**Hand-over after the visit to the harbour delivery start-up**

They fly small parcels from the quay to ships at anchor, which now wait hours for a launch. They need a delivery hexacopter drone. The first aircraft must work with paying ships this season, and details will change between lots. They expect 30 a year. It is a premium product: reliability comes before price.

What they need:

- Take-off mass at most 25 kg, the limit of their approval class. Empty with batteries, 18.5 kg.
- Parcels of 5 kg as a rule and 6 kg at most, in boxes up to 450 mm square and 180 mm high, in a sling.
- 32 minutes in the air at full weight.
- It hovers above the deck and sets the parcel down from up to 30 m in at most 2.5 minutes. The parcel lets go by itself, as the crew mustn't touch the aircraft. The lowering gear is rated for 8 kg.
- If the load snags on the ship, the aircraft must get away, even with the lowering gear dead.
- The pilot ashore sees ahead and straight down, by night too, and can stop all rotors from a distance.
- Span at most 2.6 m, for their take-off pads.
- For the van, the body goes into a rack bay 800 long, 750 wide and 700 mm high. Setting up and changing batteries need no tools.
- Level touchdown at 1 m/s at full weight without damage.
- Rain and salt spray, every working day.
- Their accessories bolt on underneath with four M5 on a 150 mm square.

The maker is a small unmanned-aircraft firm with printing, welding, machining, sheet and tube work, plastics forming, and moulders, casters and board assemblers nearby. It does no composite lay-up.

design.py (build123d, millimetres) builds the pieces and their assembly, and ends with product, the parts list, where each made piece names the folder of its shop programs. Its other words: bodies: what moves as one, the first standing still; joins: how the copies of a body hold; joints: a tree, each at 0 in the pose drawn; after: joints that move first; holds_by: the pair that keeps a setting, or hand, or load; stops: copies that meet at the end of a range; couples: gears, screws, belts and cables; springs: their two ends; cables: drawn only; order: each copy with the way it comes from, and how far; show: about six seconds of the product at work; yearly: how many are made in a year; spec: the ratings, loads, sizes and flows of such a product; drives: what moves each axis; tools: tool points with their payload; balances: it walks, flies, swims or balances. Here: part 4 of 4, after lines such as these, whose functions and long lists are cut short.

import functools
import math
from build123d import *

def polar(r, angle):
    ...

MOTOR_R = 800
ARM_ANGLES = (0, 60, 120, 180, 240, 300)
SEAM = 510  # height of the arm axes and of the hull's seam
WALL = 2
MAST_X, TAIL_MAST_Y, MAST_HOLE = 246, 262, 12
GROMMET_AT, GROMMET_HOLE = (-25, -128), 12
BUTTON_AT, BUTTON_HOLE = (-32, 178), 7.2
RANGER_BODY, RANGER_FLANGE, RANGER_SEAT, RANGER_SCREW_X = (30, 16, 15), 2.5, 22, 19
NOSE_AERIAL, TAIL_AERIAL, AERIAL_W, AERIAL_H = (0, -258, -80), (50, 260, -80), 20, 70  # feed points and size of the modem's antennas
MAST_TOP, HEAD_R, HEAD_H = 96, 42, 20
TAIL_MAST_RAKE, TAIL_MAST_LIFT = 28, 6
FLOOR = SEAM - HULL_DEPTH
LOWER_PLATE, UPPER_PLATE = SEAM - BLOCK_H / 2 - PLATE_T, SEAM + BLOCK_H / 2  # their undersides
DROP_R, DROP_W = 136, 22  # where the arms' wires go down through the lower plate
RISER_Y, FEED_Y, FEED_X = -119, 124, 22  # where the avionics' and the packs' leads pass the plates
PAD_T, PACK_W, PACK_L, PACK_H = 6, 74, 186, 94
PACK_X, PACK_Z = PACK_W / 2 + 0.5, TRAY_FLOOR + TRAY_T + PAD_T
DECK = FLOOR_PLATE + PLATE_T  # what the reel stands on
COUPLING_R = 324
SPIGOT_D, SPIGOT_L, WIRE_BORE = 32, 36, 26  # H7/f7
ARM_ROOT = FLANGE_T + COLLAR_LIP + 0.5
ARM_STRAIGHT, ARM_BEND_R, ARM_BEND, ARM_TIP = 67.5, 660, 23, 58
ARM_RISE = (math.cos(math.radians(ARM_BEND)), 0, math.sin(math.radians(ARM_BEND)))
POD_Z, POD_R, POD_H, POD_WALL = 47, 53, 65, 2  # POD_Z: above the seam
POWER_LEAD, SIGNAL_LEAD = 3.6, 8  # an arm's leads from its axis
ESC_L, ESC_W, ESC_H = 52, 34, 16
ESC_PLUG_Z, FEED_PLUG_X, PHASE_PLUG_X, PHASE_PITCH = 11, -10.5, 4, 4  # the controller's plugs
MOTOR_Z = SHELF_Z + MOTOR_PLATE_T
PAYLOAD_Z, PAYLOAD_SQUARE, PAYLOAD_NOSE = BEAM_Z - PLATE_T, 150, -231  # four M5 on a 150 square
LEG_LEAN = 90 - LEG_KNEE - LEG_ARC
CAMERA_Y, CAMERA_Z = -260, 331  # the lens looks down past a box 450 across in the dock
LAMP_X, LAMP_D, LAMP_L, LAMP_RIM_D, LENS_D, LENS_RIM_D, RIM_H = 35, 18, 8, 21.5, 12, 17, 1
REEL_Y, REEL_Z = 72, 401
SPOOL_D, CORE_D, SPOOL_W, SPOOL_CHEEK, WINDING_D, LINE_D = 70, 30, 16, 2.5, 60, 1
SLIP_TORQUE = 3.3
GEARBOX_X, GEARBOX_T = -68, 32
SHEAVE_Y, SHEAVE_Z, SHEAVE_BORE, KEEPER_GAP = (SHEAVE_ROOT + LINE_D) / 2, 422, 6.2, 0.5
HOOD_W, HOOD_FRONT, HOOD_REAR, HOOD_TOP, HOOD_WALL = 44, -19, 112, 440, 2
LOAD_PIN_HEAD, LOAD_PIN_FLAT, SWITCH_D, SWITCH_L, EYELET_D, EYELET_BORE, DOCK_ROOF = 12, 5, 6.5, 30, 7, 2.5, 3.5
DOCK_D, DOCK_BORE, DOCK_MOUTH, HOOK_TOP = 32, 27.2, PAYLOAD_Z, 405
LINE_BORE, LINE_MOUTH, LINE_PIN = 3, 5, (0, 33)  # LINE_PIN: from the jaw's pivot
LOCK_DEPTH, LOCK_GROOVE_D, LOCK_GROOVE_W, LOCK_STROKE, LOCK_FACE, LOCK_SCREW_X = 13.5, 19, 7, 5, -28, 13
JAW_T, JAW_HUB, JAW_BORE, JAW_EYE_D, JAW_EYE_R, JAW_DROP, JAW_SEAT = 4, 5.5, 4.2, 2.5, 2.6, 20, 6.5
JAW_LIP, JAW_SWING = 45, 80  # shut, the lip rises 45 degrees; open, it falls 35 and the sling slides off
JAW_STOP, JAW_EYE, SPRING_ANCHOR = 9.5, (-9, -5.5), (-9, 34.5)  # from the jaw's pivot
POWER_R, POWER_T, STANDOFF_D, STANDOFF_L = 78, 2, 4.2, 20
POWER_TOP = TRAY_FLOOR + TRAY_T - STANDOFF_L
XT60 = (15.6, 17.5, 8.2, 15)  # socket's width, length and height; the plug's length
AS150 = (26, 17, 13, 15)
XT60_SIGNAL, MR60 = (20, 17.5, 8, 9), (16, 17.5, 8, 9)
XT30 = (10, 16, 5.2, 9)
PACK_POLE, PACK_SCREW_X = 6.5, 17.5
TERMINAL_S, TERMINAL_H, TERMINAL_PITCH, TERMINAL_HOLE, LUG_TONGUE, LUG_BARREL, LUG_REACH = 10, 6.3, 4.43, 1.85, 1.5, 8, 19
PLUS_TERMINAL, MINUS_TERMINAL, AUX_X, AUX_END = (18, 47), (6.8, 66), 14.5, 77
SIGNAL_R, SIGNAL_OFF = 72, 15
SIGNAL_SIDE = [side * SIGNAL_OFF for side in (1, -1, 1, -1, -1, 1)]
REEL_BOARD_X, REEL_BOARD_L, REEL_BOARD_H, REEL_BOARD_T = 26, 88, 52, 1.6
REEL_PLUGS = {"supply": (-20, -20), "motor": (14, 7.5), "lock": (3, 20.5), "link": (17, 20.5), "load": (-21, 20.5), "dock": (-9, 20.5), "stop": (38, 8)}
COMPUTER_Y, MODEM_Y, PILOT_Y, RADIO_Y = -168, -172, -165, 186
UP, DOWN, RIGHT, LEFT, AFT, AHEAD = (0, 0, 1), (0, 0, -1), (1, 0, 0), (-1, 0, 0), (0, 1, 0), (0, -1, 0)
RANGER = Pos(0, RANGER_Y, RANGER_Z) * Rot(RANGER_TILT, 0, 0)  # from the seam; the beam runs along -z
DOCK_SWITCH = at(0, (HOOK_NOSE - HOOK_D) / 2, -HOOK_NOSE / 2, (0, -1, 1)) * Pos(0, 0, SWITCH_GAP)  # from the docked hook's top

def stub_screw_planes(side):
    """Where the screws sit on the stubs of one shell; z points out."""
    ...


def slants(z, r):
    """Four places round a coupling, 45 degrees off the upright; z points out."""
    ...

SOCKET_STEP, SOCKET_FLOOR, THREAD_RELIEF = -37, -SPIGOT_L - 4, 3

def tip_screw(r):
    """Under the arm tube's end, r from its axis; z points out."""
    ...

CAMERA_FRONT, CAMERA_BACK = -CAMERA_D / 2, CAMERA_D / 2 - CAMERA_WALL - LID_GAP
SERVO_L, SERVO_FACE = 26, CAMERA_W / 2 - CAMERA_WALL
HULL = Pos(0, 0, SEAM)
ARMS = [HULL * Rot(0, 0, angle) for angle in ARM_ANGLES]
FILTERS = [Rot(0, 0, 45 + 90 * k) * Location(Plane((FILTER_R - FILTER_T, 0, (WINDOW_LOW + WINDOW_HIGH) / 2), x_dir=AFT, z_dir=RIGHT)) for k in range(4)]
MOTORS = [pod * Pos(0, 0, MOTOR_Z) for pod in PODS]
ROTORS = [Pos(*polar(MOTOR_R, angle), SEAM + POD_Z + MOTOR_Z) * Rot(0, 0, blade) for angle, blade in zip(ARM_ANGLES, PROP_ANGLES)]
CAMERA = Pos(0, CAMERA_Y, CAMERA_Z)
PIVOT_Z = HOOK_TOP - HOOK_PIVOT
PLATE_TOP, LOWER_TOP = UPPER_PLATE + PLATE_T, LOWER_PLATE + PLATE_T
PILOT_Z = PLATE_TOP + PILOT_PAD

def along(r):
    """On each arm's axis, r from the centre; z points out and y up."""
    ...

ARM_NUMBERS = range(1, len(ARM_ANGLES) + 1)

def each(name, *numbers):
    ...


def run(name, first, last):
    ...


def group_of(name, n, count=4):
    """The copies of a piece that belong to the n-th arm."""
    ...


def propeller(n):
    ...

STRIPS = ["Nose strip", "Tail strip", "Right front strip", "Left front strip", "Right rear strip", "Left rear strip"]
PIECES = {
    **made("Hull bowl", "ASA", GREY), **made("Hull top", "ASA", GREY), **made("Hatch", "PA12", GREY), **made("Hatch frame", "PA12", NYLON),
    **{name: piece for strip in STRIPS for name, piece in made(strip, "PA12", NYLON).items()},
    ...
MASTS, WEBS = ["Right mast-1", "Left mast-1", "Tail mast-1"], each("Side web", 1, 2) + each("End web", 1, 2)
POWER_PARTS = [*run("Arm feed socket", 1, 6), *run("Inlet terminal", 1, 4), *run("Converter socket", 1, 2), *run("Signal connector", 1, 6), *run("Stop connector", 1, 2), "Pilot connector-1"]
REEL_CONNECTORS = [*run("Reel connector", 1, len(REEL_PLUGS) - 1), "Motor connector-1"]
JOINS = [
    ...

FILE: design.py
    *[[f"{a}-{n}", f"{b}-{n}", how] for n in ARM_NUMBERS for a, b, how in (
        ("Stub tube", "Root block", "glue"), ("Socket", "Stub tube", "glue"), ("Arm receptacle", "Socket", "glue"), ("Arm plug", "Spigot", "glue"), ("Key pin", "Socket", "press"),
        ("Stub band", "Socket", "glue"), ("Arm tube", "Spigot", "glue"), ("Pod", "Arm tube", "glue"), ("Neck bung", "Pod", "press"))],
    *[[pin, f"{host}-{n}", "glue"] for n in ARM_NUMBERS for pin, host in zip(group_of("Tube pin", n, 2), ("Root block", "Socket"))],
    *[[copy, f"Pod-{n}", "press"] for n in ARM_NUMBERS for copy in group_of("Motor plate insert", n) + group_of("Pod insert", n)],  # knurled inserts, set with heat
    *[[copy, f"Pod-{n}", "glue"] for n in ARM_NUMBERS for copy in group_of("Pod filter", n)],
    *[[copy, "Lower plate-1", "press"] for copy in run("Clinch nut", 1, 6)], *[[copy, "Battery tray-1", "press"] for copy in run("Standoff", 1, 6)],  # self-clinching
    ["Battery pad-1", "Battery tray-1", "glue"], ["Spreader-1", "Battery tray-1", "glue"], *[[f"Battery strap-{n}", host, "tie"] for n in (1, 2) for host in (f"Battery pack-{n}", "Upper plate-1")],  # the straps close by hook and loop
    *[[copy, "Power board-1", "solder"] for copy in POWER_PARTS],
    *[[f"{kind} plug-{n}", f"{kind} socket-{n}", "press"] for kind, count in (("Arm feed", 6), ("Converter", 2), ("Pack", 2)) for n in range(1, count + 1)],  # held by their spring contacts
    *[[f"{kind} plug-{n}", f"Speed controller-{n}", "press"] for kind in ("Controller", "Phase") for n in ARM_NUMBERS],  # likewise
    *[[copy, "Reel board-1", "solder"] for copy in REEL_CONNECTORS],
    *[[copy, host, "glue"] for copy in run("Damper", 1, 4) for host in ("Upper plate-1", "Flight controller-1")],
    *[[f"Tee-{n}", f"Skid-{2 - n % 2}", "glue"] for n in (1, 2, 3, 4)],
    *[[copy, f"Skid-{n}", "press"] for n in (1, 2) for copy in (f"Front sleeve-{n}", f"Rear sleeve-{n}", *group_of("Skid plug", n, 2))],
    *[[copy, "Camera case-1", "glue"] for copy in ("Camera module-1", "Lamp-1", "Lamp-2", "Tilt servo-1", "Trunnion-1")],  # with a heat-conducting adhesive
    *[[copy, "Reel housing-1", "glue"] for copy in ("Dock mouth-1", "Eyelet-1", "Dock switch-1", "Shaft seal-1")],
    *[[copy, "Reel housing-1", "press"] for copy in run("Cover insert", 1, 2)],  # knurled inserts, set with heat
    ["Spool magnet-1", "Spool-1", "glue"], ["Wound line-1", "Spool-1", "linked"], ["Sheave clip-1", "Sheave pin-1", "snap"],
    *[join for n in (1, 2) for join in ([f"Spool bearing inner-{n}", "Spool-1", "press"], [f"Spool bearing outer-{n}", f"Pedestal-{n}", "press"])],
    *[[copy, "Hook body-1", "press"] for copy in ("Jaw pin-1", "Stop pin-1", "Anchor pin-1", "Line pin-1", "Jaw damper-1")]]


# ---------------------------------------------------------------- wiring
def cable(d, finish, corners, radii=(), place=Location(), bodies=("frame", "frame")):
    """A cable along straight runs between corners, each rounded to its radius or to 3.5 diameters."""
    points = [(place * Pos(*corner)).position for corner in corners]
    ways = [(b - a).normalized() for a, b in zip(points, points[1:])]
    through = [(points[0], ways[0])]
    for k, (corner, into, out) in enumerate(zip(points[1:-1], ways, ways[1:])):
        reach = (radii[k] if k < len(radii) else 3.5 * d) * math.tan(math.radians(into.get_angle(out)) / 2)
        through += [(corner - into * reach, into), (corner + out * reach, out)]
    through += [(points[-1], ways[-1])]
    through = [spot for spot, after in zip(through, through[1:]) if (after[0] - spot[0]).length > 0.5] + through[-1:]
    return {"d": d, "finish": finish, "through": [[bodies[k > 0], [round(v, 2) for v in point], [round(v, 3) for v in way]] for k, (point, way) in enumerate(through)]}


RED, DARK, WHITE, BLUE = "red rubber", "black rubber", "white rubber", "blue rubber"
FEED_Z, SIGNAL_Z = POWER_TOP + XT60[2] / 2 - SEAM, POWER_TOP + 2.2 - SEAM
RECEPTACLE_BACK, PLUG_BACK = COUPLING_R + SOCKET_FLOOR - 14, COUPLING_R - SPIGOT_L + 13.8
ELBOW = COUPLING_R + ARM_ROOT + ARM_STRAIGHT + ARM_BEND_R * math.tan(math.radians(ARM_BEND / 2))
FEED_BEND, PHASE_BEND = 13.75, 11.5
PLUG_Z, PLUG_END = POD_Z + ESC_PLUG_Z, ESC_W / 2 + MR60[3]
WIRE_Z, PHASE_Z = PLUG_Z + 2 * FEED_BEND, PLUG_Z + 2 * PHASE_BEND
WRIST = ELBOW + WIRE_Z / math.tan(math.radians(ARM_BEND))


def arm_cables(arm, side):
    signal = math.copysign(SIGNAL_LEAD, side)
    return [
        *[cable(4.5, finish, [(POWER_R + XT60[3], y, FEED_Z), (DROP_R, y, FEED_Z), (DROP_R, y, 0), (RECEPTACLE_BACK, y, 0)], place=arm) for finish, y in ((DARK, -POWER_LEAD), (RED, POWER_LEAD))],
        cable(2.5, WHITE, [(SIGNAL_R + 3, side, SIGNAL_Z), (100, side, SIGNAL_Z), (DROP_R, signal, SIGNAL_Z), (DROP_R, signal, 0), (RECEPTACLE_BACK, signal, 0)], place=arm),
        # In the pod each lead runs in a loop to its plug: with the floor let down by 30, both plugs are outside.
        *[cable(d, finish, [(PLUG_BACK, y, 0), (ELBOW, y, 0), (WRIST, y, WIRE_Z), (x, y, WIRE_Z), *service_loop(x, 1, FEED_BEND)], (ARM_BEND_R, 60, *[FEED_BEND] * 3), arm)
          for d, finish, y in ((4.5, DARK, -POWER_LEAD), (4.5, RED, POWER_LEAD), (2.5, WHITE, SIGNAL_LEAD)) for x in [MOTOR_R + FEED_PLUG_X + 2 - y]],
        *[cable(3.5, finish, [(x, 22, POD_Z + MOTOR_Z), (x, 22, PHASE_Z), *service_loop(x, -1, PHASE_BEND)], [PHASE_BEND] * 3, arm)
          for k, finish in enumerate((RED, DARK, BLUE), -1) for x in [MOTOR_R + PHASE_PLUG_X + k * PHASE_PITCH]]]


def service_loop(x, side, r):
    return [(x, side * (PLUG_END + r), PLUG_Z + 2 * r), (x, side * (PLUG_END + r), PLUG_Z), (x, side * PLUG_END, PLUG_Z)]


def pack_cables(side, pole, terminal, finish):
    x, inlet, z = side * (FEED_X + pole), side * terminal[0], POWER_TOP + TERMINAL_H + LUG_BARREL / 2
    lead = PACK_Z + PACK_H - 4.5
    return [cable(6, finish, [(x, PACK_L / 2, lead), (x, FEED_Y, lead), (x, FEED_Y, UPPER_PLATE + AS150[3])], (18.5,)),
            cable(6, finish, [(x, FEED_Y, UPPER_PLATE - AS150[1]), (x, FEED_Y, 507), (inlet, FEED_Y, 482), (inlet, FEED_Y, z), (inlet, terminal[1] + LUG_REACH, z)], (20, 20, 19))]


def reel_plug(name, out=0):
    u, v = REEL_PLUGS[name]
    return REEL_BOARD_X + REEL_BOARD_T + 11 + out, REEL_Y + u, REEL_Z + v


def point_of(place, x=0, y=0, z=0):
    return tuple((place * Pos(x, y, z)).position)


AUX_Z, AUX_OUT, OVER, PILOT = POWER_TOP + XT30[2] / 2, -AUX_END - XT30[3], PLATE_TOP + 5, PILOT_Z + 10
STOP_Z, STOP_OUT, MODEM_FRONT = POWER_TOP + 2.2, SIGNAL_R + 3, MODEM_Y - 35
LOCK_Z, COMPUTER_Z = HOOK_TOP - LOCK_DEPTH, LOWER_PLATE - 16
# Rails, and what hangs on them:
#   44.4 V, two packs in parallel, 56 A in hover, 190 A peak: AS150U plugs, 8 AWG, bolted lugs, power board, XT60 and 12 AWG to each speed controller (32 A peak), three phase wires to its motor.
#   24 V 6 A, reel converter behind a 5 A fuse: reel board, whose bridge drives the gearmotor (3.2 A where the coupler slips) and whose switch the lock solenoid.
#     It reads the motor's current, the spool's magnet, the load pin and the dock switch, from which it counts the 30 m. No two of its seven plugs are alike.
#   12 V 5 A, avionics converter behind a 3 A fuse: mission computer, and from it modem, camera, lamps and (at 5 V) tilt servo and rangefinder.
#   5 V 3 A, twice, each regulator behind its own fuse; either alone carries the 0.8 A of flight controller, radio and three satellite receivers.
#   Signals: CAN from the flight controller over the power board to each speed controller; serial lines to mission computer, radio and receivers, and from the computer to the reel board.
#     A resistor for each socket gives the controller its address, so arms of one hand go anywhere; one of the wrong hand won't arm.
#   Bundles run in braided sleeving and are tied to plates and pillars; sleeving, ties and the plugs of cased units aren't drawn
#   Both boards are lacquered against salt mist. The top shell comes off for the upper deck; the gear and the bowl for gearmotor, converters and power board; the spool cover for the line.
#   Stop: the latching button or the radio's stop output pulls a wire to ground that blocks the gate drivers of all six controllers and of the reel, past all software.
#     The button is the lock for work inside the ring of the propellers; the aircraft is armed and stopped by radio, from outside it. The pack plugs cut the supply.
CABLES = [
    *[wire for arm, side in zip(ARMS, SIGNAL_SIDE) for wire in arm_cables(arm, side)],
    *[wire for side in (-1, 1) for lead in ((-PACK_POLE, MINUS_TERMINAL, DARK), (PACK_POLE, PLUS_TERMINAL, RED)) for wire in pack_cables(side, *lead)],
    cable(4, RED, [(AUX_X, AUX_OUT, AUX_Z), (AUX_X, -102, AUX_Z), (AUX_X, -102, 420), (AUX_X, -92, 400), (AUX_X, -92, DECK + 20)]),
    cable(4, RED, [(-AUX_X, AUX_OUT, AUX_Z), (-AUX_X, -102, AUX_Z), (-AUX_X, -102, 418), (44, -39, 418), (44, -39, DECK + 16)]),
    cable(4, RED, [(46, -92, DECK + 20), (46, -92, 404), (84, -92, 404), (84, reel_plug("supply")[1], 404), (66, *reel_plug("supply")[1:]), reel_plug("supply")]),
    cable(3, DARK, [reel_plug("motor"), reel_plug("motor", 14), (reel_plug("motor", 14)[0], 123, 392), (GEARBOX_X - 16, 123, 428), (GEARBOX_X - 16, -52, 428), (GEARBOX_X - 16, -52, REEL_Z + 4),
                    (GEARBOX_X - 16, REEL_Y - 104, REEL_Z + 4)]),
    cable(3, DARK, [reel_plug("lock"), reel_plug("lock", 20), (reel_plug("lock", 20)[0], 20, 421), (30, -22, 408), (30, -50, LOCK_Z), (8, -50, LOCK_Z)]),
    cable(2, BLUE, [reel_plug("load"), reel_plug("load", 8), (reel_plug("load", 8)[0], SHEAVE_Y, SHEAVE_Z), (HOOD_W / 2 + LOAD_PIN_HEAD, SHEAVE_Y, SHEAVE_Z)]),
    cable(2, WHITE, [reel_plug("dock"), reel_plug("dock", 14), (reel_plug("dock", 14)[0], -42, 434), *[point_of(Pos(0, 0, HOOK_TOP) * DOCK_SWITCH, z=SWITCH_L + out) for out in (15, 0)]]),
    cable(2, RED, [(STOP_OUT, -SIGNAL_OFF, STOP_Z), (92, -SIGNAL_OFF, STOP_Z), (92, -SIGNAL_OFF, 415), (92, *reel_plug("stop")[1:]), reel_plug("stop")]),
    cable(2.5, WHITE, [reel_plug("link"), reel_plug("link", 38), (reel_plug("link", 38)[0], -120, 430), (70, COMPUTER_Y + 10, COMPUTER_Z), (45, COMPUTER_Y + 10, COMPUTER_Z)]),
    cable(3, RED, [(60, -39, DECK + 16), (60, -39, 412), (84, -48, 412), (84, -130, 440), (74, COMPUTER_Y - 8, COMPUTER_Z), (45, COMPUTER_Y - 8, COMPUTER_Z)]),
    cable(3.5, WHITE, [(0, -SIGNAL_R - 3, POWER_TOP + 2.2), (0, RISER_Y, POWER_TOP + 2.2), (0, RISER_Y, PILOT), (0, PILOT_Y + 23, PILOT)]),
    cable(3, WHITE, [(12, PILOT_Y + 23, PILOT), (12, RISER_Y, PILOT), (12, RISER_Y, COMPUTER_Z), (12, COMPUTER_Y + 31, COMPUTER_Z)]),
    cable(3, BLUE, [(-12, MODEM_Y + 35, LOWER_TOP + 10), (-12, RISER_Y, LOWER_TOP + 10), (-12, RISER_Y, COMPUTER_Z), (-12, COMPUTER_Y + 31, COMPUTER_Z)]),
    cable(2, RED, [(BUTTON_AT[0] - 1.5, BUTTON_AT[1], FLOOR + WALL + 15), (BUTTON_AT[0] - 1.5, BUTTON_AT[1], 438), (-98, 130, 438), (-98, 4, 438), (-98, -SIGNAL_OFF, STOP_Z), (-STOP_OUT, -SIGNAL_OFF, STOP_Z)]),
    cable(2, RED, [(BUTTON_AT[0] + 1.5, BUTTON_AT[1], FLOOR + WALL + 15), (BUTTON_AT[0] + 1.5, BUTTON_AT[1], 450), (-20, FEED_Y + 32, 480), (-20, FEED_Y + 32, OVER + 4), (-20, RADIO_Y - 21, OVER + 4)]),
    cable(2, DARK, [(0, MODEM_FRONT, LOWER_TOP + 10), (0, -235, LOWER_TOP + 10), (0, -235, SEAM + NOSE_AERIAL[2]), point_of(HULL, *NOSE_AERIAL)]),
    cable(2, DARK, [(20, MODEM_FRONT, LOWER_TOP + 10), (20, -225, LOWER_TOP + 10), (20, -225, 430), (102, -110, 425), (102, 100, 430), (TAIL_AERIAL[0], 225, SEAM + TAIL_AERIAL[2]), point_of(HULL, *TAIL_AERIAL)]),
    *[cable(2.5, DARK, [(side * MAST_X, 0, SEAM + MAST_TOP + 6), (side * MAST_X, 0, SEAM + 19), (side * 222, 0, SEAM + 19), (side * 194, 0, SEAM + 23), (side * 112, 0, OVER),
                        (side * 112, -120, OVER), (side * 70, PILOT_Y + 8, PILOT), (side * 42, PILOT_Y + 8, PILOT)], (8,)) for side in (-1, 1)],
    cable(2.5, DARK, [(0, TAIL_MAST_Y + TAIL_MAST_RAKE, SEAM + MAST_TOP + TAIL_MAST_LIFT + 6), (0, TAIL_MAST_Y + 5, SEAM + 62), (0, TAIL_MAST_Y - 8, OVER + 6), (-50, 214, OVER + 3), (-118, 110, OVER + 3),
                      (-118, -126, OVER + 3), (-72, PILOT_Y - 6, PILOT), (-42, PILOT_Y - 6, PILOT)]),
    cable(3, BLUE, [(32, RADIO_Y, OVER + 4), (60, RADIO_Y, OVER + 4), (118, 110, OVER + 4), (118, -126, OVER + 4), (72, PILOT_Y - 6, PILOT), (42, PILOT_Y - 6, PILOT)]),
    cable(2.5, DARK, [(-9.5, CAMERA_Y, CAMERA_Z), (-66, CAMERA_Y, CAMERA_Z), (-66, GROMMET_AT[1], 345), (*GROMMET_AT, 345), (*GROMMET_AT, 400),
                      (-66, COMPUTER_Y, 440), (-66, COMPUTER_Y, COMPUTER_Z), (-45, COMPUTER_Y, COMPUTER_Z)], bodies=("camera", "frame")),
    cable(2, WHITE, [*[point_of(HULL * RANGER, 0, y, RANGER_SEAT + 8) for y in (-RANGER_BODY[1] / 2, -28)], (-60, 205, 432), (-106, 100, 430), (-106, -90, 430), (-75, COMPUTER_Y + 18, COMPUTER_Z),
                     (-45, COMPUTER_Y + 18, COMPUTER_Z)]),
    *[cable(1, finish, [(side * (LAMP_X + pole), CAMERA_FRONT + LAMP_L - 0.5, 7.6), (side * (LAMP_X + pole), 1 + pole, 7.6), (side * 9.5, 1 + pole, 7.6)], place=CAMERA, bodies=("camera", "camera"))
      for side in (-1, 1) for pole, finish in ((-1, RED), (1, DARK))],
    cable(3, DARK, [(SERVO_FACE - SERVO_L, 2, -5), (9.5, 2, -5)], place=CAMERA, bodies=("camera", "camera")),
    {"d": LINE_D, "finish": "#e8d84a fabric", "through": [["frame", [0, REEL_Y, REEL_Z + (WINDING_D + LINE_D) / 2], AHEAD], ["frame", [0, SHEAVE_Y, SHEAVE_Z + SHEAVE_Y], AHEAD],
                                                           ["frame", [0, 0, SHEAVE_Z], DOWN], ["hook", [0, 0, HOOK_TOP], DOWN], ["hook", [0, 0, PIVOT_Z + LINE_PIN[1] + 1.5], DOWN]]}]


# ---------------------------------------------------------------- order of assembly
def put(copies, way=None, travel=20, **more):
    return {"put": [copies] if isinstance(copies, str) else copies, **({"from": [round(v, 4) for v in way], "travel": travel} if way else {}), **more}


def group(name, steps, way, travel):
    return [{"group": name, "steps": steps}, put(f"@{name}", way, travel)]


def radial(n):
    return Vector(polar(1, ARM_ANGLES[n - 1]))


def stub_steps(n):
    out = radial(n)
    return [put(f"Root block-{n}"), put(f"Stub tube-{n}", out, 50), put(f"Socket-{n}", out, 30), put(group_of("Tube pin", n, 2), UP, 10), put(f"Arm receptacle-{n}", out, 60),
            put(f"Key pin-{n}", UP, 12), put(f"Stub band-{n}", in_place="wound"), put(f"Collar ring-{n}", out, 25)]


def arm_steps(n):
    out, across, rise = radial(n), radial(n).rotate(Axis.Z, 90), Vector(ARM_RISE).rotate(Axis.Z, ARM_ANGLES[n - 1])
    return [
        put(f"Spigot-{n}"), put(f"Arm plug-{n}", -out, 20), put(f"Spigot ring-{n}", -out, 30), put(f"Collar-{n}", out, 80), put(f"Arm tube-{n}", out, 50),
        *[put(copy, Plane(along(COUPLING_R)[n - 1] * slant).z_dir, 10) for copy, slant in zip(group_of("Arm screw", n), slants(0, 0))],
        *group(f"pod {n}", [put(f"Pod-{n}"), put(f"Neck bung-{n}", -rise, 12), put(group_of("Motor plate insert", n), UP, 30), put(group_of("Pod insert", n), DOWN, 15),
                            *[put(copy, path=[[round(-25 * v, 2) for v in Plane(ARMS[n - 1] * spot).z_dir], [0, 0, -45]]) for copy, spot in zip(group_of("Pod filter", n), FILTERS)], put(f"Motor plate-{n}", UP, 30),
                            put(group_of("Motor plate screw", n), UP, 30), put([f"Motor base-{n}", f"Motor stator-{n}", *group_of("Motor bearing", n, 2), f"Motor bell-{n}"], UP, 30),
                            put(group_of("Motor screw", n), DOWN, 60),
                            *group(f"controller {n}", [put(f"Pod floor-{n}"), put(f"Speed controller-{n}", UP), put(group_of("Controller screw", n, 2), DOWN, 12),
                                                       put(f"Controller plug-{n}", across, 12), put(f"Phase plug-{n}", -across, 12)], DOWN, 30),
                            put(group_of("Pod screw", n), DOWN, 12)], rise, 50),
        put(f"Tip screw-{n}", Plane(ARMS[n - 1] * tip_screw(0)).z_dir, 10)]


def skid_steps(n):
    return [put(f"Skid-{n}"), put(f"Tee-{n}", AHEAD, 280), put(f"Tee-{n + 2}", AFT, 280), put(f"Front sleeve-{n}", AHEAD, 220), put(f"Rear sleeve-{n}", AFT, 220),
            put(f"Skid plug-{2 * n - 1}", AHEAD, 15), put(f"Skid plug-{2 * n}", AFT, 15)]


def gear_side_steps(n):
    side = 2 * n - 3
    lean = Vector(-side * math.sin(math.radians(LEG_LEAN)), 0, math.cos(math.radians(LEG_LEAN)))
    return [*skid_steps(n), put(each("Leg", n, n + 2), lean, 30),
            put(each("Tee bolt", n, n + 2), (0, -side, 0), 30), put(each("Tee nut", n, n + 2), (0, side, 0), 10)]


CAMERA_STEPS = [
    put("Camera case-1"), put(["Lamp-1", "Lamp-2"], AFT, 35), put("Trunnion-1", path=[[11, 0, 0], [0, 30, 0]]), put(["Tilt servo-1", "Tilt servo output-1"], path=[[-6.5, 0, 0], [0, 30, 0]]),
    put("Camera module-1", AFT, 35), put("Camera gasket-1", AFT, 10), put("Camera lid-1", AFT, 10), put(run("Lid screw", 1, 4), AFT, 10),
    put("Drive arm-1", RIGHT, 20), put("Servo screw-1", RIGHT, 10), put("Idle arm-1", LEFT, 20)]
GEAR_STEPS = [
    put("Payload plate-1"), put(["Gear beam-1", "Gear beam-2"], UP), put(["Right rail-1", "Left rail-1"], DOWN), put(run("Beam screw", 1, 8), DOWN, 15),
    *group("left gear", gear_side_steps(1), LEFT, 50), *group("right gear", gear_side_steps(2), RIGHT, 50),
    *group("camera", CAMERA_STEPS, UP, 30), put(run("Yoke screw", 1, 4), DOWN, 15)]
SPOOL_STEPS = [
    put("Spool-1"), put("Spool magnet-1", RIGHT, 10), put(["Spool bearing inner-1", "Spool bearing outer-1"], LEFT, 25),
    put(["Spool bearing inner-2", "Spool bearing outer-2"], RIGHT, 15), put("Pedestal-1", LEFT, 25), put("Pedestal-2", RIGHT, 15)]
HOUSING_STEPS = [
    put("Reel housing-1"), put(run("Cover insert", 1, 2), DOWN, 10), put("Eyelet-1", DOWN, 80), put("Dock switch-1", Plane(DOCK_SWITCH).z_dir, 22), put("Shaft seal-1", LEFT, 8), put("Dock mouth-1", DOWN, 10),
    put("Sheave-1", path=[[0, 30, 0], [0, 0, -75]]), put("Sheave pin-1", RIGHT, 50), put("Sheave clip-1", UP, 12)]
HOOK_STEPS = [
    put("Hook body-1"), put("Hook jaw-1", DOWN, 30), put("Jaw washer-1", RIGHT, 20), put(["Jaw damper-1", "Jaw damper rotor-1"], AFT, 18), put("Jaw pin-1", AHEAD, 30),
    put(["Stop pin-1", "Anchor pin-1", "Line pin-1"], AFT, 30), put("Jaw spring-1", LEFT, 12)]
FLOOR_STEPS = [
    put("Floor plate-1"), *group("spool", SPOOL_STEPS, UP, 30), put(run("Pedestal screw", 1, 4), DOWN, 12), *group("reel housing", HOUSING_STEPS, UP, 120), put(run("Housing screw", 1, 4), DOWN, 15),
    put("Drive shaft-1", LEFT, 32), put("Core screw-1", DOWN, 45), put("Wound line-1", in_place="wound"), put(["Coupler-1", "Coupler hub-1"], LEFT, 15), put("Set screw-2", UP, 12),
    *group("reel drive", [put("Motor bracket-1"), put(["Gearmotor-1", "Gearmotor shaft-1"], LEFT, 45), put(run("Gearbox screw", 1, 4), RIGHT, 12)], LEFT, 40),
    put("Bracket nut-1", AHEAD, 25), put("Bracket nut-2", AFT, 25), put(["Bracket bolt-1", "Bracket bolt-2"], DOWN, 15), put("Set screw-1", UP, 12),
    *group("reel board", [put("Reel board-1"), put(REEL_CONNECTORS, RIGHT, 10)], RIGHT, 60), put(run("Reel board screw", 1, 4), RIGHT, 12),
    *group("hook", HOOK_STEPS, DOWN, 90), *group("lock", [put(["Lock solenoid-1", "Lock plunger-1"]), put("Lock bolt-1", AFT, 10)], AHEAD, 22), put(["Lock screw-1", "Lock screw-2"], AHEAD, 35),
    put(["Reel converter-1", "Avionics converter-1"], UP, 30), put(run("Unit screw", 1, 4), DOWN, 12)]
POWER_STEPS = [
    put("Power board-1"), put(POWER_PARTS, UP, 15), *[put(f"Arm feed plug-{n}", radial(n), 12) for n in ARM_NUMBERS], put(run("Inlet lug", 1, 4), UP, 12), put(run("Terminal screw", 1, 4), UP, 12),
    put(run("Converter plug", 1, 2), AHEAD, 12)]
FRAME_STEPS = [
    put("Lower plate-1"), put(run("Clinch nut", 1, 6), UP, 5), put("Modem-1", UP), put(run("Unit screw", 5, 6), DOWN, 12), put("Mission computer-1", DOWN), put(run("Unit screw", 7, 10), UP, 30),
    *[step for n in ARM_NUMBERS for step in group(f"stub {n}", stub_steps(n), UP, 30)], put(run("Block screw", 1, 24), DOWN, 15), put(WEBS[:2], UP, 45), put(WEBS[2:], UP, 45),
    *group("tray", [put("Battery tray-1"), put(run("Standoff", 1, 6), UP, 25), put("Battery pad-1", UP, 30), put("Spreader-1", DOWN)], DOWN, 30),
    put(run("Tray screw", 1, 6), DOWN, 30), *group("power board", POWER_STEPS, DOWN, 20), put(run("Power board screw", 1, 6), DOWN, 12),
    *group("upper deck", [put("Upper plate-1"), put(run("Pack socket", 1, 2), DOWN), put(run("Socket screw", 1, 4), UP, 15), put("Radio-1", UP), put(run("Unit screw", 11, 12), DOWN, 12),
                          put(run("Damper", 1, 4), UP, 10), put("Flight controller-1", UP)], UP, 30),
    put(run("Block screw", 25, 48), UP, 15)]
TOP_STEPS = [
    put("Hull top-1"), *group("hatch frame", [put("Hatch frame-1"), put(run("Hatch insert", 1, 4), UP, 20), put("Hatch gasket-1", UP, 30)], DOWN, 90),
    *[step for n, post in enumerate(MASTS, 1) for step in group(f"mast {n}", [put(post), put(f"Satellite antenna-{n}", UP), put(f"Radome-{n}", UP, 10)], UP, 40)]]

ORDER = [
    put("Hull bowl-1"), put([f"{strip}-1" for strip in STRIPS], UP, 15), put(run("Hard point", 1, 4), DOWN, 10), put("Dock seal-1", UP, 160),
    put("Grommet-1", DOWN, 10), put("Breather drain-1", DOWN, 12), put("Drain nut-1", UP, 160),
    put("Arming button-1", UP, 170), put("Button nut-1", DOWN), put(["Nose antenna-1", "Tail antenna-1"], UP, 130),
    *group("rangefinder", [put("Rangefinder well-1"), put("Rangefinder-1", Plane(RANGER).z_dir), put(run("Rangefinder screw", 1, 2), Plane(RANGER).z_dir)], UP, 110),
    *group("floor", FLOOR_STEPS, UP, 200), put(run("Front pillar", 1, 2) + run("Rear pillar", 1, 2), UP, 160), *group("landing gear", GEAR_STEPS, DOWN, 50), put(run("Gear screw", 1, 4), DOWN, 50),
    put("Spool cover-1", DOWN, 45), put(run("Cover screw", 1, 2), DOWN, 45),
    *group("centre frame", FRAME_STEPS, UP, 100), put(run("Pillar screw", 1, 4), UP, 80), *group("hull top", TOP_STEPS, UP, 80),
    *[put(f"Stub screw-{k}", plane.z_dir, 10) for k, plane in enumerate(stub_screw_planes(-1) + stub_screw_planes(1), 1)],
    *[step for n in ARM_NUMBERS for step in group(f"arm {n}", arm_steps(n), radial(n), 45)],
    put(run("Battery pack", 1, 2), UP, 140), put(run("Battery strap", 1, 2), in_place="tied"), put(run("Pack plug", 1, 2), UP, 70), put("Hatch-1", UP, 45),
    put(run("Sealing washer", 1, 4), UP, 10), put(run("Thumb screw", 1, 4), UP, 25),
    put([propeller(n) for n in ARM_NUMBERS], UP, 25), put(run("Propeller cap", 1, 6), UP, 10), put(run("Propeller screw", 1, 24), UP, 20)]

LINE_L = 30000  # of the 32 m on the spool
LINE_PER_DEGREE = round(math.radians(WINDING_D + LINE_D) / 2, 4)  # of the full spool; the winding shrinks, so all of the line takes some 210 turns
ROTOR_SPEED = 3900 * 6  # degrees a second
SPIN = {f"rotor {n}": 720 if n % 2 else -720 for n in ARM_NUMBERS}

product = {
    "name": "Delivery hexacopter",
    "yearly": 30,
    "balances": True,
    "pieces": PIECES,
    "bodies": {
        "frame": ["Hull bowl-1"],  # with the arms, as in flight; for transport each comes off by its collar
        **{f"rotor {n}": [f"Motor bell-{n}", propeller(n), f"Propeller cap-{n}", *group_of("Propeller screw", n)] for n in ARM_NUMBERS},
        "camera": ["Camera case-1", "Camera lid-1", "Camera gasket-1", *run("Lid screw", 1, 4), "Camera module-1", "Lamp-1", "Lamp-2", "Tilt servo-1", "Trunnion-1"],
        "spool": ["Spool-1", "Wound line-1", "Spool magnet-1", "Spool bearing inner-1", "Spool bearing inner-2", "Drive shaft-1", "Core screw-1",
                  "Coupler-1", "Coupler hub-1", "Set screw-1", "Set screw-2", "Gearmotor shaft-1"],
        "sheave": ["Sheave-1"], "plunger": ["Lock plunger-1", "Lock bolt-1"],
        "hook": ["Hook body-1", "Jaw pin-1", "Stop pin-1", "Anchor pin-1", "Line pin-1", "Jaw spring-1", "Jaw washer-1", "Jaw damper-1"], "jaw": ["Hook jaw-1", "Jaw damper rotor-1"]},
    "joins": JOINS,
    "joints": [
        *[{"name": f"rotor {n}", "type": "hinge", "on": "frame", "moves": f"rotor {n}", "at": list(place.position), "axis": UP} for n, place in enumerate(ROTORS, 1)],
        {"name": "camera tilt", "type": "hinge", "on": "frame", "moves": "camera", "at": [0, CAMERA_Y, CAMERA_Z], "axis": RIGHT, "range": [-15, 90]},
        {"name": "hook lock", "type": "slide", "on": "frame", "moves": "plunger", "at": [0, LOCK_FACE, LOCK_Z], "axis": AHEAD, "range": [0, LOCK_STROKE]},
        {"name": "reel", "type": "hinge", "on": "frame", "moves": "spool", "at": [0, REEL_Y, REEL_Z], "axis": RIGHT, "range": [0, round(LINE_L / LINE_PER_DEGREE)], "after": {"hook lock": LOCK_STROKE}},
        {"name": "sheave", "type": "hinge", "on": "frame", "moves": "sheave", "at": [0, SHEAVE_Y, SHEAVE_Z], "axis": RIGHT},
        {"name": "line", "type": "cord", "on": "frame", "moves": "hook", "at": [0, 0, SHEAVE_Z], "axis": DOWN, "range": [0, LINE_L], "after": {"hook lock": LOCK_STROKE}},
        # The dock holds the jaw shut, and below it a parcel of 1 kg or more keeps the lip rising. The spring tips off a slack sling of 130 g;
        # the damper lets the lip come level only after a third of a second, so a bounce on the line doesn't drop the parcel.
        {"name": "jaw", "type": "hinge", "on": "hook", "moves": "jaw", "at": [0, 0, PIVOT_Z], "axis": AFT, "range": [0, JAW_SWING], "holds_by": "load", "after": {"hook lock": LOCK_STROKE, "reel": 270}}],
    "couples": [{"follows": "line", "drive": "reel", "ratio": LINE_PER_DEGREE, "drum": "Spool-1"}],
    "stops": [{"joint": "jaw", "at": angle, "between": ["Hook jaw-1", "Stop pin-1"]} for angle in (0, JAW_SWING)],
    "springs": [{"copy": "Jaw spring-1", "from": ["jaw", [JAW_EYE[0], 0, PIVOT_Z + JAW_EYE[1]]], "to": ["hook", [SPRING_ANCHOR[0], 0, PIVOT_Z + SPRING_ANCHOR[1]]]}],
    "drives": [
        *[{"joint": f"rotor {n}", "by": [f"Motor stator-{n}", f"Motor bell-{n}"], "rated": 2.1, "peak": 3, "speed": ROTOR_SPEED} for n in ARM_NUMBERS],
        {"joint": "reel", "by": ["Gearmotor-1", "Gearmotor shaft-1"], "rated": 2.8, "peak": SLIP_TORQUE, "speed": 600, "brake": True},
        {"joint": "hook lock", "by": ["Lock solenoid-1", "Lock plunger-1"], "rated": 3, "peak": 6, "speed": 50},
        {"joint": "camera tilt", "by": ["Tilt servo output-1", "Tilt servo-1"], "rated": 0.1, "peak": 0.25, "speed": 300}],
    "tools": [{"on": "Hook jaw-1", "at": [0, 0, PIVOT_Z - JAW_DROP - JAW_SEAT], "payload_kg": 8}],  # the rating of reel and hook; the 25 kg at take-off leave about 6 for the parcel
    "cables": CABLES,
    "order": ORDER,
    "show": [
        {"move": {**SPIN, "camera tilt": 90, "hook lock": LOCK_STROKE}, "seconds": 1.5, "steady": True},
        {"move": {**{name: 2 * turn for name, turn in SPIN.items()}, "reel": 480}, "seconds": 1.5, "steady": True},
        {"move": {**{name: 2.5 * turn for name, turn in SPIN.items()}, "jaw": JAW_SWING}, "seconds": 0.75, "steady": True},
        {"move": {**{name: 3 * turn for name, turn in SPIN.items()}, "jaw": 0}, "seconds": 0.75, "steady": True},
        {"move": {**{name: 4 * turn for name, turn in SPIN.items()}, "reel": 0, "camera tilt": 0}, "seconds": 1.5, "steady": True},
        {"move": {**{name: 4.25 * turn for name, turn in SPIN.items()}, "hook lock": 0}, "seconds": 0.4, "steady": True}],
    "spec": {"grams": 18500, "size": [None, None, 650], "volts": 44.4, "watts": 2500, "run_hours": 0.53, "mates": [["Payload plate-1", f"holes {PAYLOAD_SQUARE}"]],
             "loads": [{"on": "Hook jaw-1", "newtons": 80, "way": DOWN, "at": [0, 0, PIVOT_Z - JAW_DROP - JAW_SEAT]},
                       *[{"on": f"Motor base-{n}", "newtons": 100, "way": UP, "at": list(MOTORS[n - 1].position)} for n in (1, 6)]]}}
